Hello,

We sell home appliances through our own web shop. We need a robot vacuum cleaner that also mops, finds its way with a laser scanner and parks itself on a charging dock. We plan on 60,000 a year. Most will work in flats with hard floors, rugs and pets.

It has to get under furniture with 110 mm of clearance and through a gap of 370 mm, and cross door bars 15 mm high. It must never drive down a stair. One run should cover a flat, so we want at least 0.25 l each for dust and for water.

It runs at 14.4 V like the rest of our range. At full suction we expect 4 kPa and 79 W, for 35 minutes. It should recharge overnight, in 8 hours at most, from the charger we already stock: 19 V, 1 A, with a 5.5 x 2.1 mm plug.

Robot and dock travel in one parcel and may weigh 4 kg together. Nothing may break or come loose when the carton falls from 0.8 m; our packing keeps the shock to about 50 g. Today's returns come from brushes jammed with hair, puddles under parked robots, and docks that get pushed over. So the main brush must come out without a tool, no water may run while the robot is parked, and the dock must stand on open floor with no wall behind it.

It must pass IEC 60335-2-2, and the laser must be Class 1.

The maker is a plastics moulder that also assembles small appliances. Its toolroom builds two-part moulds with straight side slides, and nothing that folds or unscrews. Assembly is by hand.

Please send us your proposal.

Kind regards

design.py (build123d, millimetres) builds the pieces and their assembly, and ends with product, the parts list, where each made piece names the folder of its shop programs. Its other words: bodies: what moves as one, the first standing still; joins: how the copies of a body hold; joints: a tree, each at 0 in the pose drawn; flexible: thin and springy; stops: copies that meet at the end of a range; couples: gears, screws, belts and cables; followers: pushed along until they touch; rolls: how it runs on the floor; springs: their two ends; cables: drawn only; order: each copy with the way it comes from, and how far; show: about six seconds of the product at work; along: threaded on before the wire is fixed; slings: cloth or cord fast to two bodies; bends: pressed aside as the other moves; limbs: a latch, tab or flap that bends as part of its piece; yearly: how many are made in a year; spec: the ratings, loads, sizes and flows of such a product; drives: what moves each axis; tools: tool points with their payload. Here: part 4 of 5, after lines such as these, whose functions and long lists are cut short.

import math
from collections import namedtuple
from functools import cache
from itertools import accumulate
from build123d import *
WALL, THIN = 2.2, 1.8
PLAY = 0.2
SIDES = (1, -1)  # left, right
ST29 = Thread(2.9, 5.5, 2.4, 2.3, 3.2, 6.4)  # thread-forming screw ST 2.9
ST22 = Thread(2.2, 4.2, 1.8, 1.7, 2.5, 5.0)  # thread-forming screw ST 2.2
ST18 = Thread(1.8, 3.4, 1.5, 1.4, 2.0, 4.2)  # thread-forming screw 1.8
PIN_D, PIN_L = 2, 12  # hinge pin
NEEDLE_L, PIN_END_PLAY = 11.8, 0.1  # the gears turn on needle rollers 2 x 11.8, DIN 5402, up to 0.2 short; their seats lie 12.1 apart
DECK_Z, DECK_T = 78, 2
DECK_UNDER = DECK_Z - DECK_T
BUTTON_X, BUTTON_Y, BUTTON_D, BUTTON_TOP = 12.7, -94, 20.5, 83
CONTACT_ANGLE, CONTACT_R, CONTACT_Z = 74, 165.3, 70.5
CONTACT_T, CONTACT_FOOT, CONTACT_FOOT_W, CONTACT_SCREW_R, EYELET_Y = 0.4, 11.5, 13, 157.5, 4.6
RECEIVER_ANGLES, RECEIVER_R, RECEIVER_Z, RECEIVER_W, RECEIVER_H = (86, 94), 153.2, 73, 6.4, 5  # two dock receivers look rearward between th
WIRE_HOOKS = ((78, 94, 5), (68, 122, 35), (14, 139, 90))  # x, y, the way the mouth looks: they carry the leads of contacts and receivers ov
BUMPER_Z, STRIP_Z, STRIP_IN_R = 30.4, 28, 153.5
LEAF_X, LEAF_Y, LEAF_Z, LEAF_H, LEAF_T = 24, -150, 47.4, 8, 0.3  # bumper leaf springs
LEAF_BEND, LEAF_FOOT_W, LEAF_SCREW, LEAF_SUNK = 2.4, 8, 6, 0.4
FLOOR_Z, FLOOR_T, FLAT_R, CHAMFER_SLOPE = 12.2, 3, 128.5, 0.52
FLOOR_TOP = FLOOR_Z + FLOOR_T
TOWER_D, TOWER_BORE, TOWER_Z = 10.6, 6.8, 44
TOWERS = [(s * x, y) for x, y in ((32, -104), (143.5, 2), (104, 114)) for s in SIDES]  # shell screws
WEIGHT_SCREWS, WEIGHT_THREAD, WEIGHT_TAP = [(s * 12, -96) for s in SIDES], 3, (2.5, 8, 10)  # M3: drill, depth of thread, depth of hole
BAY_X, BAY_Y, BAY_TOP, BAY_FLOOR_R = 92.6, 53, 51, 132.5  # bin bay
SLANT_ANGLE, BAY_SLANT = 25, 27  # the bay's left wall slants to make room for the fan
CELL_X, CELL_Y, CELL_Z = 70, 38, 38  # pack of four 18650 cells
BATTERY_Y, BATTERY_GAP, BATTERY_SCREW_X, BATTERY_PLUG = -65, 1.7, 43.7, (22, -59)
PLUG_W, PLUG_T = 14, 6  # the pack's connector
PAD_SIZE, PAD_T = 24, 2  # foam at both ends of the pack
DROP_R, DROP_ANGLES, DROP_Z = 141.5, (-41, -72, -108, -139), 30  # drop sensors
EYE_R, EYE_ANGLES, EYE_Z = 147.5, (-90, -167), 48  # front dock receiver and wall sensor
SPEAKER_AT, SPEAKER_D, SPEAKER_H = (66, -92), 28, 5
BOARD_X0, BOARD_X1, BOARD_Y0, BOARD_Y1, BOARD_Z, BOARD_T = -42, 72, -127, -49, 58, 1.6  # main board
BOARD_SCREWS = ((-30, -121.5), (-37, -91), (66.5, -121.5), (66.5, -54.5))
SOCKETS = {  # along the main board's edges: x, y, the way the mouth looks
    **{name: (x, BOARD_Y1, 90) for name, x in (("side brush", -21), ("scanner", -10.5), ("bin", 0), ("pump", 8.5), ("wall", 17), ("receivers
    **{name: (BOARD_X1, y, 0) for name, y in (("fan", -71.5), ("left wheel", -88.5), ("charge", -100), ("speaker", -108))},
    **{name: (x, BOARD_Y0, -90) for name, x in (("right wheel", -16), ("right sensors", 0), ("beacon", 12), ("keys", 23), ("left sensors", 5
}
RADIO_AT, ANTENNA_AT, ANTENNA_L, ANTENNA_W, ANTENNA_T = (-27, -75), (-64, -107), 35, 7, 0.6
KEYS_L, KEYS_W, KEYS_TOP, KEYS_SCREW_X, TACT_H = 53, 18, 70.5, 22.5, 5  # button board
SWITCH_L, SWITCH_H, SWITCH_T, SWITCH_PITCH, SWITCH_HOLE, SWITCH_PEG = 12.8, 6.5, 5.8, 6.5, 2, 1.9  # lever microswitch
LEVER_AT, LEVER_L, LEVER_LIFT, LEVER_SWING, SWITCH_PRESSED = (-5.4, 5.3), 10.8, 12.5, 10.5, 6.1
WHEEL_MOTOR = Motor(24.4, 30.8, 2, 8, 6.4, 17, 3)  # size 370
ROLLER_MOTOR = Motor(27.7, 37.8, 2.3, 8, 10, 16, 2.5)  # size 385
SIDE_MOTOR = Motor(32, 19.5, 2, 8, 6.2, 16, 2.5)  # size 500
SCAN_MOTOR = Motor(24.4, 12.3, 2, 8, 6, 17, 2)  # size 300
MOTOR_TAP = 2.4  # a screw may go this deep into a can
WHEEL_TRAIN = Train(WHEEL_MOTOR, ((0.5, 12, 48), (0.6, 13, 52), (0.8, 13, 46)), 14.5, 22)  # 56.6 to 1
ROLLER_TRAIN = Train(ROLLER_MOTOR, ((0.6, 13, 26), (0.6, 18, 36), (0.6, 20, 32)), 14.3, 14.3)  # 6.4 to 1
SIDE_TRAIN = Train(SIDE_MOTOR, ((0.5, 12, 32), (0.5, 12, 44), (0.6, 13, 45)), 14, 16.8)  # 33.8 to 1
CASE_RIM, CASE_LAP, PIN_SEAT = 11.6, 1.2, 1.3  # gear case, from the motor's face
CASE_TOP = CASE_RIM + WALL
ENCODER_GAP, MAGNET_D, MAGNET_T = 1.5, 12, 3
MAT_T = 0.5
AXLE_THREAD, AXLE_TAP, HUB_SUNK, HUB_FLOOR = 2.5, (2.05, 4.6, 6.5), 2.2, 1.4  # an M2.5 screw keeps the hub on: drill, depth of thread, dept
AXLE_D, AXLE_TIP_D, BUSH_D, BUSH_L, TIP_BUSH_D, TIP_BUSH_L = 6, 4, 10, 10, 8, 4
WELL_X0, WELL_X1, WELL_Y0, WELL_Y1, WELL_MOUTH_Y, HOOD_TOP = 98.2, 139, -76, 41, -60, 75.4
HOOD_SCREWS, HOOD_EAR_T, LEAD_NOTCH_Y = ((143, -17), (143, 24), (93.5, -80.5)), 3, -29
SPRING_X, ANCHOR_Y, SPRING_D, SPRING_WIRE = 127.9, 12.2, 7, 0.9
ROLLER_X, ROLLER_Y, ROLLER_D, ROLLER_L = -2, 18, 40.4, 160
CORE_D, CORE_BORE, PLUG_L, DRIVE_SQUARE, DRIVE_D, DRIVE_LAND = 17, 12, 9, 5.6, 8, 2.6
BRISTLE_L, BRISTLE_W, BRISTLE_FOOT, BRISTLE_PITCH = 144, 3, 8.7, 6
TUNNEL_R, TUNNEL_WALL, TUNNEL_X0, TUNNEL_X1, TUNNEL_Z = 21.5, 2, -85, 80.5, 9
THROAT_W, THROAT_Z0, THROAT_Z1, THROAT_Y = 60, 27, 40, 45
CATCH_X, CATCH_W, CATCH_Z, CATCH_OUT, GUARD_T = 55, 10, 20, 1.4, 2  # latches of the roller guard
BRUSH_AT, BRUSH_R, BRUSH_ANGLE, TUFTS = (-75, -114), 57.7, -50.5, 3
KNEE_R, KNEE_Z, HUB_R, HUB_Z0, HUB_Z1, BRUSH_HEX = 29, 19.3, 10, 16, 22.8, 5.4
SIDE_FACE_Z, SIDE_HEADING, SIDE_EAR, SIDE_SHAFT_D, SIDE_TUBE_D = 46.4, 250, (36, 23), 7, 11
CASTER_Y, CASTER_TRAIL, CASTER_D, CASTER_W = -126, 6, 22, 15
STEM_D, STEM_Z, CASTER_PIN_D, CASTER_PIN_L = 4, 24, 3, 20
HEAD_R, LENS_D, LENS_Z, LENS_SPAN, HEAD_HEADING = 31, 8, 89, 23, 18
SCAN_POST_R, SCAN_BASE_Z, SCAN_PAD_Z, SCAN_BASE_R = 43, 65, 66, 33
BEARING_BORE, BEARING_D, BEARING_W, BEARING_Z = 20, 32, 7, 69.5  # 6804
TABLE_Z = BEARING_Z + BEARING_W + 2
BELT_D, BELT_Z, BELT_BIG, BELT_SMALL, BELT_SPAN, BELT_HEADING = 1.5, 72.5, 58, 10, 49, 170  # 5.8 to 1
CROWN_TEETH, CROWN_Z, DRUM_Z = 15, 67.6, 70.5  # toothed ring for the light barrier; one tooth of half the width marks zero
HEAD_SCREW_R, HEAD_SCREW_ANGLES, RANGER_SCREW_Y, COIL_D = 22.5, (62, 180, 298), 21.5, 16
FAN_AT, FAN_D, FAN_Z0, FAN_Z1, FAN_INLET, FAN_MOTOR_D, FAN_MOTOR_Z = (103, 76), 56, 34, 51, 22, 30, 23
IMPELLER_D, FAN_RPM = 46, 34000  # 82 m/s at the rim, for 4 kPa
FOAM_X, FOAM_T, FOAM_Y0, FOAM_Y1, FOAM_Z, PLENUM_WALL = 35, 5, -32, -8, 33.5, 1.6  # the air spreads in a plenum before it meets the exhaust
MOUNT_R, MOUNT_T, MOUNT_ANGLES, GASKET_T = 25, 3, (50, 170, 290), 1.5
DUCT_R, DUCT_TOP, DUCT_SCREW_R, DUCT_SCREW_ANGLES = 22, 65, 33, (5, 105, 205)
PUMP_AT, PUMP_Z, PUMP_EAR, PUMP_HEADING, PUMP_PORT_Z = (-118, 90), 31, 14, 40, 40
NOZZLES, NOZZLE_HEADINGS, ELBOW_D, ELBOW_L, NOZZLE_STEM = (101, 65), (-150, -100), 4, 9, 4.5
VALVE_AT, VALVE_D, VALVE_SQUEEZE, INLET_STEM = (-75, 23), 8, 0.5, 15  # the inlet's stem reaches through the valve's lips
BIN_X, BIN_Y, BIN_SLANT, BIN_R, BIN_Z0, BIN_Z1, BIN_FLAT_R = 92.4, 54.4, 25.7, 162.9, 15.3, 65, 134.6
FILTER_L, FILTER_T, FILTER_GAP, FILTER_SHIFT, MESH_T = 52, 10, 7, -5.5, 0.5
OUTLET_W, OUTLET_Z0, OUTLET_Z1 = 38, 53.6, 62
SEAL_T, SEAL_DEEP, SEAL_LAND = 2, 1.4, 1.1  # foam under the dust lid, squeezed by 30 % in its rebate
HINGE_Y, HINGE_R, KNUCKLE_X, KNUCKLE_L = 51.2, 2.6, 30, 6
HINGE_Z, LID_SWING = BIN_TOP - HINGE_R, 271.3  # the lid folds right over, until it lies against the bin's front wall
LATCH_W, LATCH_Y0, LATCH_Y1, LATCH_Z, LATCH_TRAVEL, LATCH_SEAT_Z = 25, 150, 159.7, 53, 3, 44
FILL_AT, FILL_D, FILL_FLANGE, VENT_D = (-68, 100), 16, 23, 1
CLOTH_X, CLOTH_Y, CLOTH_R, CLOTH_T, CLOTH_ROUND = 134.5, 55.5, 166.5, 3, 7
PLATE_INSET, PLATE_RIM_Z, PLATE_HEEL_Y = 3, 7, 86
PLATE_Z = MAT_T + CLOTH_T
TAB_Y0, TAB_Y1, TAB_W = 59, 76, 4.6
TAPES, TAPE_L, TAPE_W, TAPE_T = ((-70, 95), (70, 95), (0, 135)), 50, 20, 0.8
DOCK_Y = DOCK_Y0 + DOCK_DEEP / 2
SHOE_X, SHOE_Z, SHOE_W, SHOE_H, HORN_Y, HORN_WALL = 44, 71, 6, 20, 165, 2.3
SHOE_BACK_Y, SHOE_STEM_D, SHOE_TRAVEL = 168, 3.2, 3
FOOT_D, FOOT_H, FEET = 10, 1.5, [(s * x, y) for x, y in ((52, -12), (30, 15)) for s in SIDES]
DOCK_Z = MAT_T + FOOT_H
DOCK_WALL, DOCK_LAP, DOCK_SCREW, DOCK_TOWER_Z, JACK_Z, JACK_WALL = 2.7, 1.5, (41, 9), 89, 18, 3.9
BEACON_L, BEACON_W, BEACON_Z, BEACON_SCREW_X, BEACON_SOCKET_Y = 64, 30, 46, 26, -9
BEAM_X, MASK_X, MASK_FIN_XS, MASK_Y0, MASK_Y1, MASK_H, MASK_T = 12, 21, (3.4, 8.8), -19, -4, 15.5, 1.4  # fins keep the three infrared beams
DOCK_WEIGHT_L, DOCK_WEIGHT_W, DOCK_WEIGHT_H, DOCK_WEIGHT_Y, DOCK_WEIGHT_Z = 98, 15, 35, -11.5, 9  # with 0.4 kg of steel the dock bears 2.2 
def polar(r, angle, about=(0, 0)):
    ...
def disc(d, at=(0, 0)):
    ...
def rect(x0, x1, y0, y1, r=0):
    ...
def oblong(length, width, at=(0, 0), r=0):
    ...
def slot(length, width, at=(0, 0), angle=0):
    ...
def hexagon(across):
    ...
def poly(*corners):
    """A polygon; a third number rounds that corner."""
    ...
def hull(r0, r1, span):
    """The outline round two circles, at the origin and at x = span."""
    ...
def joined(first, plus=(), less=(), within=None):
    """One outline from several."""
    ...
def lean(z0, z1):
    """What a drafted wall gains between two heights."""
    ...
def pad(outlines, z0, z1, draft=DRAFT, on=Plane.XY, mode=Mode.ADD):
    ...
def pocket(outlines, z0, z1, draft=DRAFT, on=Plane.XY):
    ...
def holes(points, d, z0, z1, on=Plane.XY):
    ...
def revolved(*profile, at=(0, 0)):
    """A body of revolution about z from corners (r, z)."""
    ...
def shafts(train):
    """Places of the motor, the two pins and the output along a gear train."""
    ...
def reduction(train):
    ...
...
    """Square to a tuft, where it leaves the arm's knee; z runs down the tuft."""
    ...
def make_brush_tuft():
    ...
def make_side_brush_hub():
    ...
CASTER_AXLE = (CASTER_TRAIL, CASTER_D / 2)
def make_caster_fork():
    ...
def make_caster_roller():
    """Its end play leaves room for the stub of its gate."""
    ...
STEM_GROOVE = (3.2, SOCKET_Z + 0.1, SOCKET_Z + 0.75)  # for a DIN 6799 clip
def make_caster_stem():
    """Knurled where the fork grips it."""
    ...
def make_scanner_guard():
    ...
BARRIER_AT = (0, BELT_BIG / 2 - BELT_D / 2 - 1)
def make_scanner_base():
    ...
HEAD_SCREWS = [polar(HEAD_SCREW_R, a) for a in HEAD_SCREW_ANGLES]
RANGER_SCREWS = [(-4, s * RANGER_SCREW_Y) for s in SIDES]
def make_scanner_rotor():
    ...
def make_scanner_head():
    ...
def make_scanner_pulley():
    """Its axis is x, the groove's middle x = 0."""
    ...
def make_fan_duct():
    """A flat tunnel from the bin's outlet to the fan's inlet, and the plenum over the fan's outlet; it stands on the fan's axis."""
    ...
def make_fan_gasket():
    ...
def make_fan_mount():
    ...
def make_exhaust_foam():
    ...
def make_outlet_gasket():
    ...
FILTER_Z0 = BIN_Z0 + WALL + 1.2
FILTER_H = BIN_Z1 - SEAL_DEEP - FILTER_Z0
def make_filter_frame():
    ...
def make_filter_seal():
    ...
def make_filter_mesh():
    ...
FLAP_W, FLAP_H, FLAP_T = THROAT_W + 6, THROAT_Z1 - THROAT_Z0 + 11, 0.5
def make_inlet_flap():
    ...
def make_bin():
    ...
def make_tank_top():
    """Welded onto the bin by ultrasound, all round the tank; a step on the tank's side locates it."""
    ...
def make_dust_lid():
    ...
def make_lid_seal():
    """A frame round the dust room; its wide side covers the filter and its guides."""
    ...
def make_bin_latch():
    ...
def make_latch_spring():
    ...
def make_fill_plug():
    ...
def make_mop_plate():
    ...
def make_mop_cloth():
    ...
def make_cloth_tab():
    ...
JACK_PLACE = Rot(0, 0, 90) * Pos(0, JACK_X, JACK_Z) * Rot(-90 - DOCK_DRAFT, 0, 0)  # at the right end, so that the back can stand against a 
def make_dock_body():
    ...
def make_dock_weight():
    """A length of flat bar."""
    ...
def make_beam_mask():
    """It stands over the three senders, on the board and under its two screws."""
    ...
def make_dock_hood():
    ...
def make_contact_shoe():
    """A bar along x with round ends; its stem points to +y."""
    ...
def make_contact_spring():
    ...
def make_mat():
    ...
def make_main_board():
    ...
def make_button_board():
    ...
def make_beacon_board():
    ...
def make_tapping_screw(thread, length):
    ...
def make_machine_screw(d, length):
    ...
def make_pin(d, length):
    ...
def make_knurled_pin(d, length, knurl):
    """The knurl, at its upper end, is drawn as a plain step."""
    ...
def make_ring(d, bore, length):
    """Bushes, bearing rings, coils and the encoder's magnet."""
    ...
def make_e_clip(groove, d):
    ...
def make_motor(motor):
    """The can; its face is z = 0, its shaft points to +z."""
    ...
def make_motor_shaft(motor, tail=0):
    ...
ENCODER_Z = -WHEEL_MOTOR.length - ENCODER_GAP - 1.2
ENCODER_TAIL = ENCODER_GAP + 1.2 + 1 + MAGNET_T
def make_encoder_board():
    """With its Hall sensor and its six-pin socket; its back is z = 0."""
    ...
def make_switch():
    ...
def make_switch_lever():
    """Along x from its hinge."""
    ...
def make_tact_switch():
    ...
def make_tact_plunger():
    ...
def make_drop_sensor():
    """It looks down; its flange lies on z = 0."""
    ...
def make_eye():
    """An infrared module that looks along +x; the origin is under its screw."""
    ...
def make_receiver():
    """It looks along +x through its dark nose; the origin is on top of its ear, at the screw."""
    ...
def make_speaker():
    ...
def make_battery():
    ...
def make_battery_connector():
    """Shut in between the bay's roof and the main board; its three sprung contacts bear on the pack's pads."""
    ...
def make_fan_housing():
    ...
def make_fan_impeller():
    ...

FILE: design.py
def make_pump():
    """One inlet barb and two outlet barbs point to -y."""
    with BuildPart() as part:
        pad(joined(disc(20), [slot(2 * PUMP_EAR + 6, 6, angle=PUMP_HEADING)]), PUMP_Z, PUMP_Z + THIN, 0)
        pad(disc(20), PUMP_Z, PUMP_Z + 19, 0)
        pad(disc(15.5), PUMP_Z, PUMP_Z + 38, 0)
        pad([disc(3, (x, PUMP_PORT_Z)) for x in (-5.5, 0, 5.5)], -6, -15, 0, ALONG_Y)
        holes([polar(s * PUMP_EAR, PUMP_HEADING) for s in SIDES], ST22.clear, PUMP_Z, PUMP_Z + THIN)
    return part.part


def make_elbow(stem):
    """Its stem points to -z from the collar, its barb along +x."""
    with BuildPart() as part:
        pad(disc(ELBOW_D), 0, -stem, 0)
        pad(disc(ELBOW_D + 1.6), 0, 4.4, 0)
        pad(disc(3, (0, 2.4)), 0, ELBOW_L, 0, ALONG_X)
        holes([(0, 0)], 1.6, -stem, 3.2)
        holes([(0, 2.4)], 1.6, 0, ELBOW_L, ALONG_X)
    return part.part


def make_check_valve():
    """Its flange lies on z = 0 and its bead behind the tank's wall; the inlet's stem seals in its mouth. Its lips close by themselves, and are drawn as the stem holds them open."""
    r, mouth = VALVE_D / 2, ELBOW_D / 2 - 0.2
    with BuildPart() as part:
        add(revolved((mouth + 0.5, 0.8), (r + 1, 0.8), (r + 1, 0), (r, 0), (r, -WALL - 0.1), (r + 0.4, -WALL - 0.1), (r + 0.4, -3), (r - 0.6, -5), (mouth + 0.8, -9), (mouth, -9), (mouth, 0)))
    return part.part


def make_filter_pleats():
    count, span, h = 14, FILTER_L - 3.5, FILTER_H - 3.5
    wave = [(span * (k / (2 * count) - 0.5), 1.2 + (FILTER_T - 2.6) * (k % 2)) for k in range(2 * count + 1)]
    with BuildPart() as part:
        pad(poly(*wave, *[(x, z + 1.2) for x, z in wave[::-1]]), -h / 2, h / 2, 0, Plane.XZ)
    return part.part


def make_bristle_strip():
    """Its tufts are drawn straight; the weight of the housing bends them on the floor."""
    count = BRISTLE_L // BRISTLE_PITCH
    with BuildPart() as part:
        pad(oblong(BRISTLE_L, BRISTLE_W), BRISTLE_FOOT, BRISTLE_FOOT + 3, 0)
        pad([oblong(BRISTLE_PITCH - 2, BRISTLE_W - 1, (BRISTLE_PITCH * (k - (count - 1) / 2), 0)) for k in range(count)], BRISTLE_FOOT + 3, math.sqrt((ROLLER_D / 2) ** 2 - ((BRISTLE_W - 1) / 2) ** 2), 0)
    return part.part


def make_scanner_belt():
    with BuildPart() as part:
        path = hull(BELT_BIG / 2, BELT_SMALL / 2, BELT_SPAN).outer_wire()
        sweep(Plane(path @ 0, z_dir=path % 0) * disc(BELT_D), path)
    return part.part


def make_ranger():
    """Laser, lens and line sensor on their board; they look along +x."""
    with BuildPart() as part:
        pad(joined(rect(-16, 6, -18, 18, 3), [slot(2 * RANGER_SCREW_Y + 6, 6, (RANGER_SCREWS[0][0], 0), 90)]), TABLE_Z, TABLE_Z + BOARD_T, 0)
        pad(rect(-12, 6, -17, 17, 2), TABLE_Z, LENS_Z + 5, 0)
        pad([disc(LENS_D - 1, (s * LENS_SPAN / 2, LENS_Z)) for s in SIDES], 0, HEAD_R - 6.5, 0, ALONG_X)
        holes(RANGER_SCREWS, ST22.clear, TABLE_Z, TABLE_Z + BOARD_T)
    return part.part


def make_light_barrier():
    with BuildPart() as part:
        pad(oblong(4, 8), SCAN_BASE_Z, DRUM_Z - 0.4, 0)
        pad(oblong(7, 10), SCAN_BASE_Z, SCAN_BASE_Z - 1.2, 0)
        pocket(oblong(5, 3.4), DRUM_Z, CROWN_Z - 0.6, 0)
    return part.part


def make_antenna():
    with BuildPart() as part:
        pad(oblong(ANTENNA_L, ANTENNA_W, r=1), 0, -ANTENNA_T, 0)
    return part.part


def make_tape():
    with BuildPart() as part:
        pad(oblong(TAPE_L, TAPE_W), 0, TAPE_T, 0)
    return part.part


def make_foot():
    with BuildPart() as part:
        add(revolved((0, 0), (FOOT_D / 2, 0), (FOOT_D / 2 - 0.8, -FOOT_H), (0, -FOOT_H)))
    return part.part


def make_jack():
    """Panel socket for a 5.5 x 2.1 plug, M8 x 1."""
    with BuildPart() as part:
        add(revolved((0, -13), (3.25, -13), (3.25, -8), (4, -8), (4, 0), (5, 0), (5, 2), (2.85, 2), (2.85, -7), (1, -7), (1, 0), (0, 0)))
    return part.part


def make_jack_nut():
    with BuildPart() as part:
        pad(joined(hexagon(13), less=[disc(8)]), 0, 4, 0)
    return part.part


# ================================================================ assembly
FLIP = Rot(180, 0, 0)
CASES = [(ARMS[0], WHEEL_TRAIN), (ARMS[1], WHEEL_TRAIN), (ROLLER_CASE, ROLLER_TRAIN), (SIDE_CASE, SIDE_TRAIN)]
SWITCHES = [*DROP_SWITCHES, *BUMP_SWITCHES, BIN_SWITCH]
SWITCH_SCREWS = [place * Pos(-SWITCH_PITCH / 2, 0) * (FLIP if place is DROP_SWITCHES[1] else Pos(0, 0, SWITCH_T)) for place in SWITCHES]
LEVER_TURNS = (0, 0, 0, 0, BIN_LEVER_TURN)
SCANNER = Pos(*SCAN_AT)
SCAN_HEAD = SCANNER * Rot(0, 0, HEAD_HEADING)
SCAN_DRIVE = SCANNER * Pos(*SCAN_MOTOR_AT, SCAN_PAD_Z) * Rot(0, 0, BELT_HEADING)
ROLLER = Pos(ROLLER_X, *ROLLER_AT)
BRUSH = Pos(*BRUSH_AT) * Rot(0, 0, BRUSH_ANGLE)
CASTER = Pos(0, CASTER_Y)
DOCK = Pos(0, DOCK_Y)
EYES = [Rot(0, 0, a) * Pos(EYE_R, 0, EYE_Z) for a in EYE_ANGLES]
CONTACTS = [Rot(0, 0, a) * Pos(CONTACT_R, 0, CONTACT_Z) for a in CONTACT_ANGLES]
RECEIVERS = [Rot(0, 0, a) * Pos(RECEIVER_R, 0, RECEIVER_Z) for a in RECEIVER_ANGLES]
FILTER = SLANT.offset(BIN_SLANT - FILTER_GAP).location * Pos(PORT_U + FILTER_SHIFT, FILTER_Z0 + FILTER_H / 2) * FLIP
VALVE_Y = BIN_Y + lean(VALVE_AT[1], BIN_Z1)
KEYS_Z = KEYS_TOP - BOARD_T


def on_shaft(case, train, k):
    return case * Pos(shafts(train)[k], 0)


def lying(x, y, z):
    """A place whose z axis points rearward."""
    return ALONG_Y.offset(y).location * Pos(-x, z)


def across(x, y, z):
    """A place whose z axis points to the left."""
    return ALONG_X.offset(x).location * Pos(y, z)


FLAP = lying(0, BIN_Y + WALL + lean(THROAT_Z1, BIN_Z1), THROAT_Z0 - 3 + FLAP_H / 2)
DRIPS = [Pos(s * NOZZLES[0], NOZZLES[1], FLOOR_TOP) * Rot(0, 0, a) for s, a in zip(SIDES, NOZZLE_HEADINGS)]
WATER_INLET = lying(VALVE_AT[0], BAY_Y - THIN - lean(VALVE_AT[1] - ELBOW_D, BAY_TOP), VALVE_AT[1]) * FLIP

if __name__ == "__main__":
    long_screw, short_screw, case_screw = make_tapping_screw(ST29, 9.5), make_tapping_screw(ST22, 6.5), make_tapping_screw(ST22, 9.5)
    pin, hinge_pin, receiver, filter_seal = make_pin(PIN_D, NEEDLE_L), make_knurled_pin(PIN_D, PIN_L, 5), make_receiver(), make_filter_seal()
    switch, lever, elbow, tape, foot = make_switch(), make_switch_lever(), make_elbow(NOZZLE_STEM), make_tape(), make_foot()
    leaf, contact, button, tact, plunger = make_bumper_spring(), make_charge_contact(), make_button(), make_tact_switch(), make_tact_plunger()
    drop_sensor, eye, tuft, bristles, shoe = make_drop_sensor(), make_eye(), make_brush_tuft(), make_bristle_strip(), make_contact_shoe()
    arm_lid, wheel_motor, wheel_shaft, encoder = make_wheel_arm_lid(), make_motor(WHEEL_MOTOR), make_motor_shaft(WHEEL_MOTOR, ENCODER_TAIL), make_encoder_board()
    wheel_pinion, wheel_first, wheel_second, wheel_output = make_wheel_pinion(), make_wheel_first_gear(), make_wheel_second_gear(), make_wheel_output_gear()
    axle, hub, tyre, wheel_spring, shoe_spring, shoe_clip = make_wheel_axle(), make_wheel_hub(), make_tyre(), make_wheel_spring(), make_contact_spring(), make_e_clip(2.3, 6)
    assembly = Compound(children=[
        Location() * make_chassis(),  # Chassis-1
        Pos(0, 0, WEIGHT_Z) * make_counterweight(),  # Counterweight-1
        *[Pos(*p, WEIGHT_Z - 2) * FLIP * make_machine_screw(WEIGHT_THREAD, 8) for p in WEIGHT_SCREWS],  # Counterweight screw
        Pos(0, BATTERY_Y, FLOOR_TOP) * make_battery(),  # Battery-1
        *[across(s * (CELL_X + PAD_T) / 2 - PAD_T / 2, BATTERY_Y, FLOOR_TOP + CELL_Z / 2) * make_battery_pad() for s in SIDES],  # Battery pad
        Pos(*BATTERY_PLUG) * make_battery_connector(),  # Battery connector-1
        Location() * make_battery_cover(),  # Battery cover-1
        *[Pos(*p, FLOOR_Z + 2.8) * FLIP * long_screw for p in BATTERY_SCREWS],  # Battery screw
        Pos(0, 0, BOARD_Z) * make_main_board(),  # Main board-1
        *[Pos(*p, BOARD_Z + BOARD_T) * long_screw for p in BOARD_SCREWS],  # Board screw
        Pos(*SPEAKER_AT, FLOOR_TOP + 1.2) * make_speaker(),  # Speaker-1
        *[Rot(0, 0, a) * Pos(DROP_R, 0, DROP_Z) * drop_sensor for a in DROP_ANGLES],  # Drop sensor
        *[Pos(*p, DROP_Z + 1.6) * short_screw for p in DROP_SCREWS],  # Drop sensor screw
        *[place * eye for place in EYES],  # Infrared eye
        *[place * Pos(0, 0, 1.6) * short_screw for place in EYES],  # Eye screw
        *[place * switch for place in SWITCHES],  # Switch
        *[place * Pos(*LEVER_AT, SWITCH_T / 2) * Rot(0, 0, LEVER_LIFT - a) * lever for place, a in zip(SWITCHES, LEVER_TURNS)],  # Switch lever
        *[place * make_tapping_screw(ST18, 10) for place in SWITCH_SCREWS],  # Switch screw
        Location() * make_top_shell(),  # Top shell-1
        *[Pos(*p, TOWER_Z - 2) * FLIP * long_screw for p in TOWERS],  # Shell screw
        Pos(*ANTENNA_AT, DECK_UNDER) * make_antenna(),  # Antenna-1
        Location() * make_top_cover(),  # Top cover-1
        *[Pos(*p) * button for p in BUTTONS],  # Button
        Pos(0, BUTTON_Y, KEYS_Z) * make_button_board(),  # Button board-1
        *[Pos(*p, KEYS_Z) * FLIP * short_screw for p in KEYS_SCREWS],  # Button board screw
        *[Pos(*p, KEYS_TOP) * tact for p in BUTTONS],  # Tact switch
        *[Pos(*p, KEYS_TOP) * plunger for p in BUTTONS],  # Tact plunger
        *[place * contact for place in CONTACTS],  # Charge contact
        *[place * Pos(CONTACT_SCREW_R - CONTACT_R, 0) * FLIP * short_screw for place in CONTACTS],  # Contact screw
        *[place * receiver for place in RECEIVERS],  # Dock receiver
        *[place * Pos(0, 0, -1.6) * FLIP * short_screw for place in RECEIVERS],  # Receiver screw
        Location() * make_bumper(),  # Bumper-1
        Location() * make_bumper_window(),  # Bumper window-1
        Location() * make_bumper_strip(),  # Bumper strip-1
        *[Pos(*p, STRIP_Z + 1) * FLIP * short_screw for p in STRIP_SCREWS],  # Strip screw
        Pos(LEAF_X, LEAF_Y + LEAF_SCREW, LEAF_SEATS[0]) * leaf,  # Bumper spring-1
        Pos(-LEAF_X, LEAF_Y + LEAF_SCREW, LEAF_SEATS[1] + LEAF_T) * Rot(0, 180, 0) * leaf,  # Bumper spring-2
        *[Pos(s * LEAF_X, LEAF_Y + LEAF_SCREW, z + LEAF_T) * short_screw for s, z in zip(SIDES, LEAF_SEATS)],  # Leaf screw
        *[case * Pos(*p, WALL - PIN_SEAT) * pin for case, train in CASES for p in gear_pins(train)],  # Gear pin
        *[arm * Pos(*p, WALL) * make_machine_screw(WHEEL_MOTOR.screw, 4) for arm in ARMS for p in motor_screws(WHEEL_MOTOR)],  # Wheel motor screw
        *[case * Pos(*p, WALL) * make_machine_screw(train.motor.screw, 4) for case, train in CASES[2:] for p in motor_screws(train.motor)],  # Brush motor screw
        *[case * Pos(*p, CASE_TOP - 1) * case_screw for case, train in CASES for p in lid_screws(train)],  # Lid screw
        ARMS[0] * make_left_wheel_arm(),  # Left wheel arm-1
        ARMS[1] * make_right_wheel_arm(),  # Right wheel arm-1
        *[arm * arm_lid for arm in ARMS],  # Wheel arm lid
        *[arm * wheel_motor for arm in ARMS],  # Wheel motor
        *[arm * wheel_shaft for arm in ARMS],  # Wheel motor shaft
        *[arm * Pos(0, 0, ENCODER_Z) * encoder for arm in ARMS],  # Encoder board
        *[arm * Pos(0, 0, ENCODER_Z - 1 - MAGNET_T) * make_ring(MAGNET_D, WHEEL_MOTOR.shaft, MAGNET_T) for arm in ARMS],  # Encoder magnet
        *[arm * wheel_pinion for arm in ARMS],  # Wheel pinion
        *[on_shaft(arm, WHEEL_TRAIN, 1) * wheel_first for arm in ARMS],  # Wheel first gear
        *[on_shaft(arm, WHEEL_TRAIN, 2) * wheel_second for arm in ARMS],  # Wheel second gear
        *[on_shaft(arm, WHEEL_TRAIN, 3) * wheel_output for arm in ARMS],  # Wheel output gear
        *[arm * Pos(ARM_L, 0) * axle for arm in ARMS],  # Wheel axle
        *[arm * Pos(ARM_L, 0, WALL - BUSH_L) * make_ring(BUSH_D, AXLE_D, BUSH_L) for arm in ARMS],  # Axle bush
        *[arm * Pos(ARM_L, 0, CASE_RIM + 1 - TIP_BUSH_L) * make_ring(TIP_BUSH_D, AXLE_TIP_D, TIP_BUSH_L) for arm in ARMS],  # Axle tip bush
        *[arm * Pos(ARM_L, 0, WHEEL_MID) * hub for arm in ARMS],  # Wheel hub

        *[arm * Pos(ARM_L, 0, AXLE_STEPS[0] - HUB_FLOOR) * FLIP * make_machine_screw(AXLE_THREAD, 5) for arm in ARMS],  # Hub screw
        *[arm * Pos(ARM_L, 0, WHEEL_MID) * tyre for arm in ARMS],  # Tyre
        *[lying(s * SPRING_X, SPRING_START_Y, FINGER_UP[1]) * wheel_spring for s in SIDES],  # Wheel spring
        Location() * make_left_wheel_hood(),  # Left wheel hood-1
        Location() * make_right_wheel_hood(),  # Right wheel hood-1
        *[Pos(s * x, y, WELL_Z + HOOD_EAR_T) * long_screw for s in SIDES for x, y in HOOD_SCREWS],  # Hood screw
        Location() * make_brush_housing(),  # Brush housing-1
        ROLLER_CASE * make_roller_gear_case(),  # Roller gear case-1
        ROLLER_CASE * make_roller_gear_lid(),  # Roller gear lid-1
        *[ROLLER_CASE * Pos(*p, WALL) * case_screw for p in CASE_EARS],  # Roller case screw
        ROLLER_CASE * make_motor(ROLLER_MOTOR),  # Roller motor-1
        ROLLER_CASE * make_motor_shaft(ROLLER_MOTOR),  # Roller motor shaft-1
        ROLLER_CASE * make_roller_pinion(),  # Roller pinion-1
        on_shaft(ROLLER_CASE, ROLLER_TRAIN, 1) * make_roller_first_gear(),  # Roller first gear-1
        on_shaft(ROLLER_CASE, ROLLER_TRAIN, 2) * make_roller_second_gear(),  # Roller second gear-1
        on_shaft(ROLLER_CASE, ROLLER_TRAIN, 3) * make_roller_output_gear(),  # Roller output gear-1
        ROLLER_CASE * Pos(ROLLER_ARM, 0, WALL - 4) * make_ring(DRIVE_D + 4, DRIVE_D, 4),  # Roller drive bush-1
        ROLLER * make_roller_core(),  # Roller core-1
        ROLLER * make_roller_blades(),  # Roller blades-1
        *[ROLLER * Rot(a, 0, 0) * bristles for a in (0, 180)],  # Bristle strip
        across(ROLLER_X1 - PLUG_L, *ROLLER_AT) * make_roller_drive_plug(),  # Roller drive plug-1
        across(ROLLER_X0, *ROLLER_AT) * make_ring(CORE_BORE, DRIVE_D, 6),  # Roller end bush-1
        across(0, 0, 0) * make_roller_end_cap(),  # Roller end cap-1
        Location() * make_roller_guard(),  # Roller guard-1
        lying(ROLLER_X, LIP_Y, (LIP_Z0 + TUNNEL_Z - GUARD_T) / 2) * make_guard_lip(),  # Guard lip-1
        lying(0, 0, 0) * make_throat_boot(),  # Throat boot-1
        SIDE_CASE * make_side_gear_case(),  # Side gear case-1
        SIDE_CASE * make_side_gear_lid(),  # Side gear lid-1
        *[Pos(*p, SIDE_FACE_Z - CASE_RIM) * long_screw for p in SIDE_EARS],  # Side drive screw
        SIDE_CASE * make_motor(SIDE_MOTOR),  # Side motor-1
        SIDE_CASE * make_motor_shaft(SIDE_MOTOR),  # Side motor shaft-1
        SIDE_CASE * make_side_pinion(),  # Side pinion-1
        on_shaft(SIDE_CASE, SIDE_TRAIN, 1) * make_side_first_gear(),  # Side first gear-1
        on_shaft(SIDE_CASE, SIDE_TRAIN, 2) * make_side_second_gear(),  # Side second gear-1
        on_shaft(SIDE_CASE, SIDE_TRAIN, 3) * make_side_output_gear(),  # Side output gear-1
        BRUSH * make_side_brush_hub(),  # Side brush hub-1
        *[BRUSH * tuft_plane(k).location * tuft for k in range(TUFTS)],  # Brush tuft
        BRUSH * Pos(0, 0, HUB_Z0) * FLIP * short_screw,  # Side brush screw-1
        CASTER * make_caster_fork(),  # Caster fork-1
        CASTER * make_caster_stem(),  # Caster stem-1
        CASTER * Pos(0, 0, STEM_GROOVE[1] + 0.03) * make_e_clip(STEM_GROOVE[0], 7),  # Caster clip-1
        CASTER * across(0, *CASTER_AXLE) * make_caster_roller(),  # Caster roller-1
        CASTER * across(-CASTER_PIN_L / 2, *CASTER_AXLE) * make_knurled_pin(CASTER_PIN_D, CASTER_PIN_L, 2),  # Caster pin-1
        SCANNER * make_scanner_guard(),  # Scanner guard-1
        SCANNER * make_scanner_base(),  # Scanner base-1
        *[SCANNER * Pos(*p, DECK_Z) * case_screw for p in SCAN_POSTS],  # Scanner screw
        SCANNER * Pos(*BARRIER_AT) * make_light_barrier(),  # Light barrier-1
        SCANNER * Pos(0, 0, TABLE_Z - 5) * make_ring(COIL_D, 8, 3),  # Sending coil-1
        SCAN_DRIVE * make_motor(SCAN_MOTOR),  # Scanner motor-1
        SCAN_DRIVE * make_motor_shaft(SCAN_MOTOR),  # Scanner motor shaft-1
        *[SCAN_DRIVE * Pos(*p, 2) * make_machine_screw(SCAN_MOTOR.screw, 4) for p in motor_screws(SCAN_MOTOR)],  # Scanner motor screw
        SCANNER * Pos(*SCAN_MOTOR_AT, BELT_Z) * Rot(0, 90, 0) * make_scanner_pulley(),  # Scanner pulley-1
        SCANNER * Pos(0, 0, BELT_Z) * Rot(0, 0, BELT_HEADING) * make_scanner_belt(),  # Scanner belt-1
        SCANNER * Pos(0, 0, BEARING_Z) * make_ring(BEARING_BORE + 3.8, BEARING_BORE, BEARING_W),  # Bearing inner ring-1
        SCANNER * Pos(0, 0, BEARING_Z) * make_ring(BEARING_D, BEARING_BORE + 4.2, BEARING_W),  # Bearing outer ring-1
        SCAN_HEAD * make_scanner_rotor(),  # Scanner rotor-1
        SCAN_HEAD * make_ranger(),  # Laser ranger-1
        SCAN_HEAD * Pos(0, 0, TABLE_Z - 1.4) * make_ring(COIL_D, 8, 1.4),  # Receiving coil-1
        *[SCAN_HEAD * Pos(*p, TABLE_Z + BOARD_T) * short_screw for p in RANGER_SCREWS],  # Ranger screw
        SCAN_HEAD * make_scanner_head(),  # Scanner head-1
        *[SCAN_HEAD * Pos(*p, TABLE_Z - 2) * FLIP * short_screw for p in HEAD_SCREWS],  # Head screw
        Pos(*FAN_AT, FAN_Z0 - MOUNT_T) * make_fan_mount(),  # Fan mount-1
        Pos(*FAN_AT) * make_fan_housing(),  # Fan-1
        Pos(*FAN_AT) * make_fan_impeller(),  # Fan impeller-1
        Pos(*FAN_AT, DUCT_Z - GASKET_T) * make_fan_gasket(),  # Fan gasket-1
        Pos(*FAN_AT) * Rot(0, 0, -SLANT_ANGLE) * make_fan_duct(),  # Fan duct-1
        *[Pos(*p, DUCT_Z + 2) * long_screw for p in DUCT_SCREWS],  # Duct screw
        across(FAN_AT[0] + FOAM_X, FAN_AT[1] + (FOAM_Y0 + FOAM_Y1) / 2, (FOAM_Z + DUCT_TOP - THIN) / 2) * make_exhaust_foam(),  # Exhaust foam-1
        SLANT.offset(BAY_SLANT - SEAL_T).location * Pos(PORT_U, (OUTLET_Z0 + OUTLET_Z1) / 2) * make_outlet_gasket(),  # Outlet gasket-1
        Pos(*PUMP_AT) * make_pump(),  # Pump-1
        *[Pos(*p, PUMP_Z + THIN) * short_screw for p in PUMP_SCREWS],  # Pump screw
        *[place * elbow for place in DRIPS],  # Nozzle
        WATER_INLET * make_elbow(INLET_STEM),  # Water inlet-1
        Location() * make_bin(),  # Bin-1
        Location() * make_tank_top(),  # Tank top-1
        Pos(*FILL_AT, BIN_Z1) * make_fill_plug(),  # Fill plug-1
        lying(VALVE_AT[0], VALVE_Y, VALVE_AT[1]) * FLIP * make_check_valve(),  # Check valve-1
        Location() * make_dust_lid(),  # Dust lid-1
        *[across(s * (KNUCKLE_X - PIN_L / 2), HINGE_Y, HINGE_Z) * Rot(90 - 90 * s, 0, 0) * hinge_pin for s in SIDES],  # Hinge pin
        Pos(0, 0, BIN_Z1 - SEAL_T) * make_lid_seal(),  # Lid seal-1
        FLAP * make_inlet_flap(),  # Inlet flap-1
        FILTER * make_filter_frame(),  # Filter frame-1
        FILTER * make_filter_pleats(),  # Filter pleats-1
        FILTER * Pos(0, 0, FILTER_T) * make_filter_mesh(),  # Filter mesh-1
        *[FILTER * Pos(s * (FILTER_L / 2 - 0.1), 0, FILTER_T / 2) * Rot(0, 90 * s, 0) * filter_seal for s in SIDES],  # Filter seal
        Location() * make_bin_latch(),  # Bin latch-1
        Pos(*LATCH_MID, LATCH_SEAT_Z) * make_latch_spring(),  # Latch spring-1
        Location() * make_mop_plate(),  # Mop plate-1
        *[Pos(*p, PLATE_Z) * tape for p in TAPES],  # Hook tape
        Pos(0, 0, MAT_T) * make_mop_cloth(),  # Mop cloth-1
        Pos(CLOTH_X - PLATE_INSET + PLAY + TAB_W / 2, (TAB_Y0 + TAB_Y1) / 2, PLATE_Z) * Rot(0, 0, 90) * make_cloth_tab(),  # Cloth tab-1
        Location() * make_mat(),  # Mat-1
        DOCK * make_dock_body(),  # Dock body-1
        DOCK * make_dock_hood(),  # Dock hood-1
        *[DOCK * Pos(*p, DOCK_TOWER_Z - 2) * FLIP * long_screw for p in DOCK_SCREWS],  # Dock screw
        *[DOCK * Pos(*p, DOCK_Z) * foot for p in FEET],  # Dock foot
        DOCK * Pos(0, 0, DOCK_WEIGHT_Z) * make_dock_weight(),  # Dock weight-1
        *[DOCK * Pos(*p, DOCK_WEIGHT_Z - 2) * FLIP * make_machine_screw(WEIGHT_THREAD, 8) for p in DOCK_WEIGHT_SCREWS],  # Dock weight screw
        DOCK * Pos(0, 0, BEACON_Z) * make_beacon_board(),  # Beacon board-1
        DOCK * Pos(0, 0, BEACON_Z + BOARD_T) * make_beam_mask(),  # Beam mask-1
        *[DOCK * Pos(*p, BEACON_Z + BOARD_T + MASK_T) * long_screw for p in BEACON_SCREWS],  # Beacon screw
        DOCK * JACK_PLACE * make_jack(),  # Jack-1
        DOCK * JACK_PLACE * Pos(0, 0, -JACK_WALL - 0.01 - 4) * make_jack_nut(),  # Jack nut-1
        *[Pos(s * SHOE_X, SHOE_Y, SHOE_Z) * Rot(0, 90, 0) * shoe for s in SIDES],  # Contact shoe
        *[lying(s * SHOE_X, SHOE_BACK_Y, SHOE_Z) * shoe_spring for s in SIDES],  # Contact spring
        *[lying(s * SHOE_X, SHOE_CLIP_Y + 0.02, SHOE_Z) * shoe_clip for s in SIDES],  # Shoe clip
    ])


# ================================================================ product
GREY, COVER_GREY, BLACK, GLOSS, LIME, WHITE = "#56565a plastic", "#4e4e52 plastic", "#2a2a2c plastic", "#0a0a0b glossy plastic", "#b5c45a plastic", "white plastic"
MADE = {
    ("ABS", BLACK): ("Left wheel hood", "Right wheel hood", "Brush housing", "Roller core", "Roller guard", "Mop plate", "Beam mask"),
    ("PC-ABS", BLACK): ("Chassis", "Scanner base", "Scanner rotor"),
    ("PA6-GF30", BLACK): ("Left wheel arm", "Right wheel arm", "Wheel arm lid", "Wheel hub", "Roller gear case", "Roller gear lid", "Side gear case", "Side gear lid", "Fan duct"),
    ("acetal (POM)", BLACK): ("Caster fork",),
    ("ABS V0", BLACK): ("Battery cover",),
    ("ABS", GREY): ("Top shell", "Bumper strip", "Button", "Tank top", "Bin", "Dust lid", "Filter frame", "Dock body"),
    ("ABS", COVER_GREY): ("Top cover",),
    ("ABS", LIME): ("Scanner head",),
    ("PC-ABS", GREY): ("Bumper", "Scanner guard"),
    ("PC", GLOSS): ("Bumper window", "Dock hood"),
    ("acetal (POM)", WHITE): (*[f"{train} {gear}" for train in ("Wheel", "Roller", "Side") for gear in ("pinion", "first gear", "second gear", "output gear")],
                              "Roller drive plug", "Roller end cap", "Scanner pulley", "Caster roller"),
    ("acetal (POM)", GREY): ("Bin latch",),
    ("TPU", "black rubber"): ("Tyre", "Side brush hub"),
    ("TPE", "#77797d rubber"): ("Roller blades",),
    ("silicone", "#77797d rubber"): ("Fill plug", "Fan mount"),
    ("rubber EPDM", "black rubber"): ("Inlet flap", "Guard lip", "Throat boot"),
    ("foam", "black foam"): ("Fan gasket", "Outlet gasket", "Lid seal", "Filter seal", "Exhaust foam", "Battery pad"),
    ("felt", "#2c5a70 fabric"): ("Mop cloth",),
    ("fabric", "#b9bcd8 fabric"): ("Cloth tab",),
    ("fabric", "white fabric"): ("Filter mesh",),
    ("PET", "#d2d2d2 plastic"): ("Mat",),
    ("stainless spring steel 301", "stainless steel"): ("Bumper spring",),
    ("stainless steel 304", "stainless steel"): ("Wheel spring", "Latch spring", "Contact spring"),
    ("cold-heading steel C10C", "zinc steel"): ("Wheel axle", "Caster stem"),
    ("mild steel S235", "zinc steel"): ("Counterweight", "Dock weight"),
    ("brass C260", "nickel"): ("Charge contact",),
    ("zinc", "nickel"): ("Contact shoe",),
    ("FR4", "green board"): ("Main board", "Button board", "Beacon board"),
}
STANDARD = {
    "TAPPING 2.9x9.5": ("Battery screw", "Board screw", "Shell screw", "Hood screw", "Side drive screw", "Duct screw", "Dock screw", "Beacon screw"),
    "TAPPING 2.2x6.5": ("Eye screw", "Button board screw", "Contact screw", "Receiver screw", "Strip screw", "Leaf screw", "Drop sensor screw", "Side brush screw", "Ranger screw", "Head screw", "Pump screw"),
    "TAPPING 2.2x9.5": ("Lid screw", "Scanner screw", "Roller case screw"),
    "TAPPING 1.8x10": ("Switch screw",),
    "ISO7045 M3x4": ("Wheel motor screw",),  # all machine screws come with a thread-locking patch
    "ISO7045 M3x8": ("Counterweight screw", "Dock weight screw"),
    "ISO7045 M2.5x4": ("Brush motor screw",),
    "ISO7045 M2.5x5": ("Hub screw",),
    "ISO7045 M2x4": ("Scanner motor screw",),
    "DIN6799 3.2": ("Caster clip",),
    "DIN6799 2.3": ("Shoe clip",),
    "BEARING 6804": ("Bearing inner ring", "Bearing outer ring"),
    "FOOT 10x1.5": ("Dock foot",),
    "JACK 5.5x2.1": ("Jack",),
    "ISO4035 M8x1": ("Jack nut",),
}


def bought(name, material, finish, grams, **more):
    return {"bought": name, "material": material, "finish": finish, "grams": grams, **more}


def motor_unit(piece, name, motor, grams):
    pitch = {2: 0.4, 2.5: 0.45, 3: 0.5}[motor.screw]
    threads = [{"male": False, "d": motor.screw, "pitch": pitch, "from": [*p, 0], "to": [*p, -MOTOR_TAP]} for p in motor_screws(motor)]
    return {piece: bought(name, "steel", "zinc steel", grams, threads=threads), f"{piece} shaft": {"bought": name, "material": "steel", "finish": "steel"}}


def bush(size, grams):
    return bought(f"sintered bronze bush {size}", "sintered bronze SINT-A50, oil-soaked", "bronze", grams)


WHEEL_UNIT = "brushed DC motor RK-370, 12 V, 5600 rpm, knurled shaft 2 x 8, with Hall encoder"
FAN_UNIT = f"brushless blower motor 14.4 V 50 W, {FAN_RPM} rpm, 4 kPa, with fan wheel, volute, driver and speed output"
SWITCH_UNIT = "lever microswitch 12.8 x 6.5 x 5.8, 1 A, solder pins"
TACT_UNIT = "tactile switch 6 x 6 x 5, surface mount, 1.6 N"
RANGER_UNIT = "laser triangulation ranger, class 1, 5 V, with receiving coil and optical data link"
UNITS = {
    **motor_unit("Wheel motor", WHEEL_UNIT, WHEEL_MOTOR, 52),
    **motor_unit("Roller motor", "brushed DC motor RS-385, 12 V, 9500 rpm, knurled shaft 2.3 x 8", ROLLER_MOTOR, 74),
    **motor_unit("Side motor", "brushed DC motor RF-500, 12 V, 5600 rpm, knurled shaft 2 x 8", SIDE_MOTOR, 45),
    **motor_unit("Scanner motor", "brushed DC motor RF-300, 5 V, 2400 rpm, knurled shaft 2 x 8", SCAN_MOTOR, 22),
    "Encoder board": bought(WHEEL_UNIT, "FR4", "green board", 2),
    "Encoder magnet": bought(WHEEL_UNIT, "ferrite", "dark grey plastic", 1.2),
    "Gear pin": bought("needle roller 2 x 11.8, DIN 5402, hardened and ground", "bearing steel 100Cr6", "steel", 0.3),
    "Hinge pin": bought("half-length knurled pin 2 x 12", "stainless steel 303", "stainless steel", 0.3),
    "Caster pin": bought("end-knurled pin 3 x 20", "stainless steel 303", "stainless steel", 1.1),
    "Axle bush": bush("6 x 10 x 10", 3.3),
    "Axle tip bush": bush("4 x 8 x 4", 1),
    "Roller drive bush": bush("8 x 12 x 4", 1.7),
    "Roller end bush": bush("8 x 12 x 6", 2.5),
    "Battery": bought("lithium-ion battery pack 14.4 V 3500 mAh, four 18650 cells, with protection board, thermistor and three contact pads", "lithium-ion cells", "#2a62b8 plastic", 205),
    "Battery connector": bought("three-pole battery connector with sprung contacts, 8 A, and leads", "phosphor bronze in PA6 V0", "black plastic", 1.2),
    "Fan": bought(FAN_UNIT, "PBT-GF30", BLACK, 115),
    "Fan impeller": bought(FAN_UNIT, "PBT-GF30", WHITE, 25),
    "Pump": bought("diaphragm water pump 5 V 1 W, 20 ml/min, two outlets, each with a sprung valve that opens at 5 kPa", "PP", WHITE, 28),
    "Nozzle": bought("barbed elbow 3 for silicone tube, stem 4 x 4.5", "ABS", WHITE, 0.3),
    "Water inlet": bought("barbed elbow 3 for silicone tube, stem 4 x 15", "ABS", WHITE, 0.3),
    "Check valve": bought("self-closing tank valve 8", "silicone", "#77797d rubber", 0.4),
    "Speaker": bought("flat loudspeaker 28 mm, 8 ohm, 1 W", "steel", "black plastic", 6),
    "Antenna": bought("self-adhesive 2.4 GHz antenna 35 x 7 with coaxial lead and U.FL plug", "FR4", "black plastic", 0.6),
    "Drop sensor": bought("reflective infrared drop sensor module 3.3 V", "PC", GLOSS, 1.5),
    "Infrared eye": bought("infrared sender and receiver module 3.3 V, 38 kHz", "PC", GLOSS, 1.5),
    "Dock receiver": bought("infrared receiver module 3.3 V, 38 kHz, with a narrow field", "PC", GLOSS, 0.6),
    "Switch": bought(SWITCH_UNIT, "pbt", "black plastic", 0.5),
    "Switch lever": bought(SWITCH_UNIT, "stainless steel 301", "stainless steel", 0.1),
    "Tact switch": bought(TACT_UNIT, "pa6", "black plastic", 0.25),
    "Tact plunger": bought(TACT_UNIT, "pom", "grey plastic", 0.03),
    "Laser ranger": bought(RANGER_UNIT, "PC", GLOSS, 32),
    "Receiving coil": bought(RANGER_UNIT, "copper", "copper", 1.5),
    "Sending coil": bought("wireless power coil 16 x 3, 5 V, with driver and optical data receiver", "copper", "copper", 3),
    "Light barrier": bought("slotted light barrier 3.3 V, gap 3.4", "PC", "black plastic", 0.5),
    "Scanner belt": bought("round drive belt 65 x 1.5, endless, 60 Shore A", "rubber EPDM", "black rubber", 0.4, flexible=True),  # stretched 4 %: 0.3 N a strand
    "Filter pleats": bought("washable pleated filter medium 48 x 41 x 9", "polyester felt", "white fabric", 3),
    "Bristle strip": bought("nylon strip brush 144 x 3 x 11", "nylon", "black plastic", 2.5),
    "Brush tuft": bought("tuft of nylon bristles 0.15 x 33", "nylon", "#0e0e0f plastic", 0.25),
    "Hook tape": bought("hook-and-loop tape 50 x 20, hook half self-adhesive, loop half sewn on", "nylon fabric", "black fabric", 0.5),
}

UP, DOWN, LEFT, RIGHT, REAR, FRONT = [0, 0, 1], [0, 0, -1], [1, 0, 0], [-1, 0, 0], [0, 1, 0], [0, -1, 0]
HANDS = ((1, "left", "Left"), (2, "right", "Right"))
DRIVE_NAMES = (("left wheel", "Wheel", 1), ("right wheel", "Wheel", 2), ("roller", "Roller", 1), ("side brush", "Side", 1))
CASE_NAMES = ("Left wheel arm-1", "Right wheel arm-1", "Roller gear case-1", "Side gear case-1")
LID_NAMES = ("Wheel arm lid-1", "Wheel arm lid-2", "Roller gear lid-1", "Side gear lid-1")
CASE_BODIES = ("left arm", "right arm", "brush housing", "chassis")
CASE_AXES = (LEFT, LEFT, LEFT, UP)
LID_SCREW_NUMBERS = ((1, 2, 3), (4, 5, 6), (7, 8), (9, 10))
LEVER_NAMES = ("left drop lever", "right drop lever", "left bump lever", "right bump lever", "bin lever")
LEVER_PRESSERS = ("Left wheel arm-1", "Right wheel arm-1", "Bumper-1", "Bumper-1", "Bin-1")
BUTTON_NAMES = ("home button", "start button")
DOCK_AWAY, BIN_OUT, SHELL_LIFT = 400, 200, 150


def copies(name, *numbers):
    return [f"{name}-{k}" for k in numbers]


def series(name, count):
    return copies(name, *range(1, count + 1))


def ones(*names, k=1):
    return [f"{name}-{k}" for name in names]


def point(place, *local):
    return list((place * Pos(*local)).position) if local else list(place.position)


def heading(place, x, y, z):
    return list((place * Pos(x, y, z)).position - place.position)


def case_parts(n):
    """Pins and screws of the n-th gear case."""
    return copies("Gear pin", 2 * n + 1, 2 * n + 2), copies("Wheel motor screw" if n < 2 else "Brush motor screw", 2 * (n % 2) + 1, 2 * (n % 2) + 2), copies("Lid screw", *LID_SCREW_NUMBERS[n])


def joint(name, kind, on, at, axis, **more):
    return {"name": name, "type": kind, "on": on, "moves": name, "at": list(at), "axis": list(axis), **more}


def put(names, way=None, travel=40, **more):
    return {"put": [names] if isinstance(names, str) else names, **({"from": way, "travel": travel} if way else {}), **more}


def group(name, *steps):
    return {"group": name, "steps": list(steps)}


def gear_steps(n, motor, output):
    """Motor, pins and gears go into the n-th gear case."""
    _, train, k = DRIVE_NAMES[n]
    out, back = heading(CASES[n][0], 0, 0, 1), heading(CASES[n][0], 0, 0, -1)
    pins, screws, _ = case_parts(n)
    return [put(motor, back, 45), put(screws, out), put(f"{train} pinion-{k}", out), put(pins, out), put(f"{train} first gear-{k}", out), *[put(c, out) for c in output], put(f"{train} second gear-{k}", out)]


def wheel_steps(k, hand, Hand):
    """The spring is hooked on last, when the screwed hood holds the arm in its saddles."""
    out, back = ([s, 0, 0] for s in (SIDES[k - 1], -SIDES[k - 1]))
    return [group(f"{hand} lid", put(f"Wheel arm lid-{k}"), put(f"Axle tip bush-{k}", back)),
            group(f"{hand} axle", put(f"Wheel axle-{k}"), put(f"Wheel output gear-{k}", back)),
            group(f"{hand} tyre", put(f"Wheel hub-{k}"), put(f"Tyre-{k}", out)),
            group(f"{hand} hood", put(f"{Hand} wheel hood-1"), put(ones("Switch", "Switch lever", k=k), DOWN), put(f"Switch screw-{k}", DOWN)),
            group(f"{hand} wheel module", put(f"{Hand} wheel arm-1"), put(f"Axle bush-{k}", out),
                  *gear_steps(k - 1, ones("Wheel motor", "Wheel motor shaft", "Encoder board", "Encoder magnet", k=k), [f"@{hand} axle"]),
                  put(f"@{hand} lid", out), put(case_parts(k - 1)[2], out), put(f"@{hand} tyre", back), put(f"Hub screw-{k}", back)),
            put(f"@{hand} wheel module", UP, 80), put(f"@{hand} hood", UP, 60), put(copies("Hood screw", 3 * k - 2, 3 * k - 1, 3 * k), UP), put(f"Wheel spring-{k}", UP)]


def train_couples(n):
    name, train, k = DRIVE_NAMES[n]
    chain = [(f"{name} {joint_name}".strip(), f"{train} {piece}-{k}") for joint_name, piece in (("rotor", "pinion"), ("first gear", "first gear"), ("second gear", "second gear"), ("", "output gear"))]
    return [{"follows": chain[i][0], "drive": chain[i + 1][0], "ratio": -b / a, "between": [chain[i][1], chain[i + 1][1]]} for i, (_, a, b) in reversed(list(enumerate(CASES[n][1].stages)))]


def geared_drive(n, rated, peak, rpm):
    """The motor's torques in N m and its speed under load, through three stages at 90 % each."""
    name, train, k = DRIVE_NAMES[n]
    ratio = reduction(CASES[n][1])
    return {"joint": name, "by": ones(f"{train} motor", f"{train} motor shaft", k=k), "rated": round(rated * ratio * 0.9 ** 3, 3), "peak": round(peak * ratio * 0.9 ** 3, 2), "speed": round(6 * rpm / ratio)}


def work(turns):
    """Scanner, fan and both brushes, all running."""
    return {"scanner": 360 * turns, "fan": 1080 * turns, "roller": 720 * turns, "side brush": 360 * turns}


Terminal = namedtuple("Terminal", "body at out half")  # out: the way the lead leaves; half: from the middle to one of its two poles


def cable(d, finish, start, *way, end):
    """From one terminal to another, over points of the first one's body."""
    points = [Vector(p) for p in (start.at, *way, end.at)]
    steps = [(b - a).normalized() for a, b in zip(points, points[1:])]
    ways = [Vector(start.out), *[a + b for a, b in zip(steps, steps[1:])], -Vector(end.out)]
    bodies = [start.body] * (len(way) + 1) + [end.body]
    return {"d": d, "finish": finish, "through": [[body, list(p), list(w.normalized())] for body, p, w in zip(bodies, points, ways)]}


def leads(d, start, *way, end):
    """A red and a black lead side by side."""
    points, side, offsets = [Vector(p) for p in (start.at, *way, end.at)], Vector(start.half), []
    for before, after in zip(points, points[2:]):
        along = (after - before).normalized()
        side = (side - along * side.dot(along)).normalized()
        offsets.append(side * 0.55 * d)
    half = Vector(end.half) * math.copysign(1, side.dot(Vector(end.half)))
    return [cable(d, finish, start._replace(at=points[0] + Vector(start.half) * s), *[p + o * s for p, o in zip(points[1:], offsets)], end=end._replace(at=points[-1] + half * s))
            for s, finish in zip(SIDES, ("red rubber", "black rubber"))]


def terminal(place, at, out, half=(0, 0, 0), body="chassis"):
    return Terminal(body, point(place, *at), heading(place, *out), heading(place, *half))


def socket(name, pole=0, deep=0):
    x, y, angle = SOCKETS[name]
    return terminal(Pos(x, y, BOARD_Z + BOARD_T + 2.2) * Rot(0, 0, angle), (-deep, pole, 0), LEFT, (0, 0.8, 0))


def motor_tags(place, motor, body="chassis"):
    return terminal(place, (0, 0, -motor.length - ENCODER_GAP), DOWN, (motor.d / 2 - 3, 0, 0), body)


def switch_tags(k):
    return terminal(SWITCHES[k], (-2.54, -5, SWITCH_T / 2), FRONT, (2.54, 0, 0))


def drop_tags(k):
    return terminal(Rot(0, 0, DROP_ANGLES[k]), (DROP_R, 0, DROP_Z + 1.6), UP, (0, 1, 0))


def encoder_socket(k, body):
    return terminal(ARMS[k], (-MAGNET_D / 2 - 2.6, 0, ENCODER_Z - 4), DOWN, (0, 1.5, 0), body)


def contact_eye(k):
    return terminal(CONTACTS[k], (CONTACT_SCREW_R - CONTACT_R, -EYELET_Y, CONTACT_T), (-1, 0, 0.5))


def pump_barb(x):
    return terminal(Pos(*PUMP_AT), (x, -15, PUMP_PORT_Z), FRONT)


def elbow_barb(place):
    return terminal(place, (ELBOW_L, 0, 2.4), LEFT)


def shoe_tag(k, body):
    return terminal(Location(), (SIDES[k] * SHOE_X, SHOE_CLIP_Y + 4, SHOE_Z), REAR, body=body)


def beacon_socket(side, pole=0):
    return terminal(DOCK, (side * BEACON_L / 2, BEACON_SOCKET_Y + pole, BEACON_Z + BOARD_T + 2.2), (side, 0, 0), (0, 1, 0), "dock")


def receiver_tags(k):
    return terminal(RECEIVERS[k], (4.6, 0, 0), UP, (0, 1, 0))


def scanner_loop(z):
    """The service loop of the scanner's leads lies on the ribs behind the battery."""
    return [(x, y, z) for x, y in ((6, -30), (20, -20), (16, -8), (-20, -6), (-58, -7), (-70, -16), (-60, -24))]


def charge_loop(z):
    return [(x, y, z) for x, y in ((84, -64), (62, -52), (47, -36), (44, -10), (33, 4), (44, 13), (66, 13), (83, 34))]


def hooked(k, aside, z):
    """A point in the k-th wire hook, so far from its middle toward its lip."""
    x, y, angle = WIRE_HOOKS[k]
    return (*polar(aside, angle, (x, y)), z)

def receiver_loop(z):
    return [(28, -40, 62), (38, -28, z - 8), (58, -42, z - 7), (80, -30, z - 6), (68, -12, z - 6), (48, 0, z - 6), (70, 22, z - 2), (74, 60, z), hooked(0, -1, z), hooked(1, -1, z), (52, 137, z)]


# Supply rails
#   BAT    14.4 V (16.8 V full) from the battery, behind an 8 A fuse; the charger feeds it, and nothing else draws on it while the robot is off
#   VBAT   BAT behind the main switch, a P-MOSFET, 5.5 A at full power; the start button closes it, and the controller holds it until a long press, ten idle minutes or a low pack
#   CHG    19 V 1 A from the mains charger through the dock's jack, beacon board and shoes, the rear contacts and a rectifier, to a four-cell charger chip:
#          0.6 A up to 16.8 V, with pre-charge, taper cut-off and the pack's thermistor; it needs no controller, so it wakes a flat pack
#   +5V    step-down converter from VBAT or from CHG, 1.2 A: pump, speaker amplifier and, behind a switch of its own, the scanner; so the dock boots the robot
#   +3V3   regulator from +5V, 0.4 A: controller, radio module, gyroscope, encoders and sensors
# Loads, on keyed sockets of the main board; each harness is drawn as one pair of leads, without its signal and thermistor cores
#   wheel motors    VBAT, 1.5 A stalled, one DRV8871 bridge each, which shorts the motor to brake it; encoder and drop switch share the socket;
#                   the controller holds the robot to 0.2 m/s, and to 0.05 m/s as it backs onto the dock
#   roller motor    VBAT, 4.3 A stalled, low-side MOSFET with a 5 V gate driver, shunt and flyback diode
#   side motor      VBAT, 0.6 A stalled, low-side MOSFET with shunt and flyback diode; the controller stops either brush when its current shows a jam
#   fan             VBAT, 3.5 A, its own driver; speed command and speed signal go to the controller
#   scanner         switched +5V to the sending coil, which feeds the turning ranger without wires, and by a MOSFET to its motor; data and light barrier go to the controller
#   pump            +5V, 0.2 A, low-side MOSFET and flyback diode
#   drop sensors, wall sensor, the front and both rear dock receivers, bumper and bin switches: inputs of the controller
# Stop: the start button, a dropped wheel or a missing bin makes the controller switch off every bridge and MOSFET; so does its watchdog
CABLES = [
    *leads(1.7, socket("battery", deep=9), (39.5, -48, 62), (39, -41, 62), (32, -36.5, 59.5), (24, -41, 56.7), (22, -48, 56.6),
           end=terminal(Pos(*BATTERY_PLUG), (0, PLUG_T / 2 + 1.5, BOARD_Z - 1.4), REAR, (2, 0, 0))),
    *leads(1.5, socket("roller", deep=5), (54.5, -47, 61.8), (51, -38, 60), (38, -29, 54), (31, -25, 42), end=motor_tags(ROLLER_CASE, ROLLER_MOTOR, "brush housing")),
    *leads(1.5, socket("fan", deep=5), (74, -71.5, 61.8), (83, -65, 63), (88, -50, 64), (89, 30, 62), (88, 46, 52), (88, 51, 34), end=terminal(Pos(*FAN_AT) * Rot(0, 0, 240), (FAN_MOTOR_D / 2, 0, 27), LEFT, (0, 1, 0))),
    *leads(1.2, socket("left wheel"), (80, -87, 58), (79, -85, 49), (71, -76, 46), (74, -66, 47), end=encoder_socket(0, "left arm")),
    *leads(1.2, socket("right wheel"), (-21, -135, 62), (-48, -132, 62), (-80, -100, 61), (-84, -78, 62), (-77, -58, 60), (-74, -57, 52), end=encoder_socket(1, "right arm")),
    *leads(0.9, socket("left wheel", 4), (84, -79, 66), (91, -60, 68), (91, -36, 68), (WELL_X0 + 1, LEAD_NOTCH_Y, 68), (104, -30.5, 67.5), end=switch_tags(0)),
    *leads(0.9, socket("right wheel", -4), (-25, -136, 64), (-50, -133, 65), (-88, -95, 66), (-91, -36, 68), (-WELL_X0 - 1, LEAD_NOTCH_Y, 68), (-104, -30.5, 67.5), end=switch_tags(1)),
    *leads(1, socket("side brush"), (-25, -43, 61.5), (-36, -46, 61), (-44, -51, 65), (-53, -62, 73), end=motor_tags(SIDE_CASE, SIDE_MOTOR)),
    *leads(1, socket("scanner", 3), (-11, -40, 58), *scanner_loop(46), (-50, -27, 46), end=motor_tags(SCAN_DRIVE, SCAN_MOTOR)),
    *leads(1, socket("scanner", -3), (-6, -40, 59), *scanner_loop(48), (-30, -30, 48), (-8, -35, 53), (0, -36, 63), end=terminal(SCANNER, (0, 0, TABLE_Z - 5), DOWN, (4.5, 0, 0))),
    *leads(0.9, socket("scanner"), (-8.5, -39, 59), *scanner_loop(50), (-34, -20, 50), (-8, -12, 53), end=terminal(SCANNER, (*BARRIER_AT, SCAN_BASE_Z - 1.2), DOWN, (1, 0, 0))),
    *leads(0.9, socket("receivers", 1.2), *receiver_loop(71), (36, 142, 72), (25, 149, 73), (18, 156, 77), end=receiver_tags(0)),
    *leads(0.9, socket("receivers", -1.2), *receiver_loop(73.5), (36, 138.5, 74), hooked(2, -1, 73.5), (-6, 139.5, 74), (-18, 143, 74), (-23, 150, 74.5), (-18, 156, 77), end=receiver_tags(1)),
    *leads(0.9, socket("bin"), (-3, -35, 57), (-25, -6, 56), (-72, 3, 59), (-88, 35, 60), (-102, 58, 58), (-107.5, 82, 56), end=switch_tags(4)),
    *leads(1, socket("pump"), (4, -33, 55), (-22, -2, 58), (-70, 6, 62), (-86, 36, 63), (-104, 60, 69), (-115, 83, 73), end=terminal(Pos(*PUMP_AT), (0, 0, PUMP_Z + 38), UP, (4, 0, 0))),
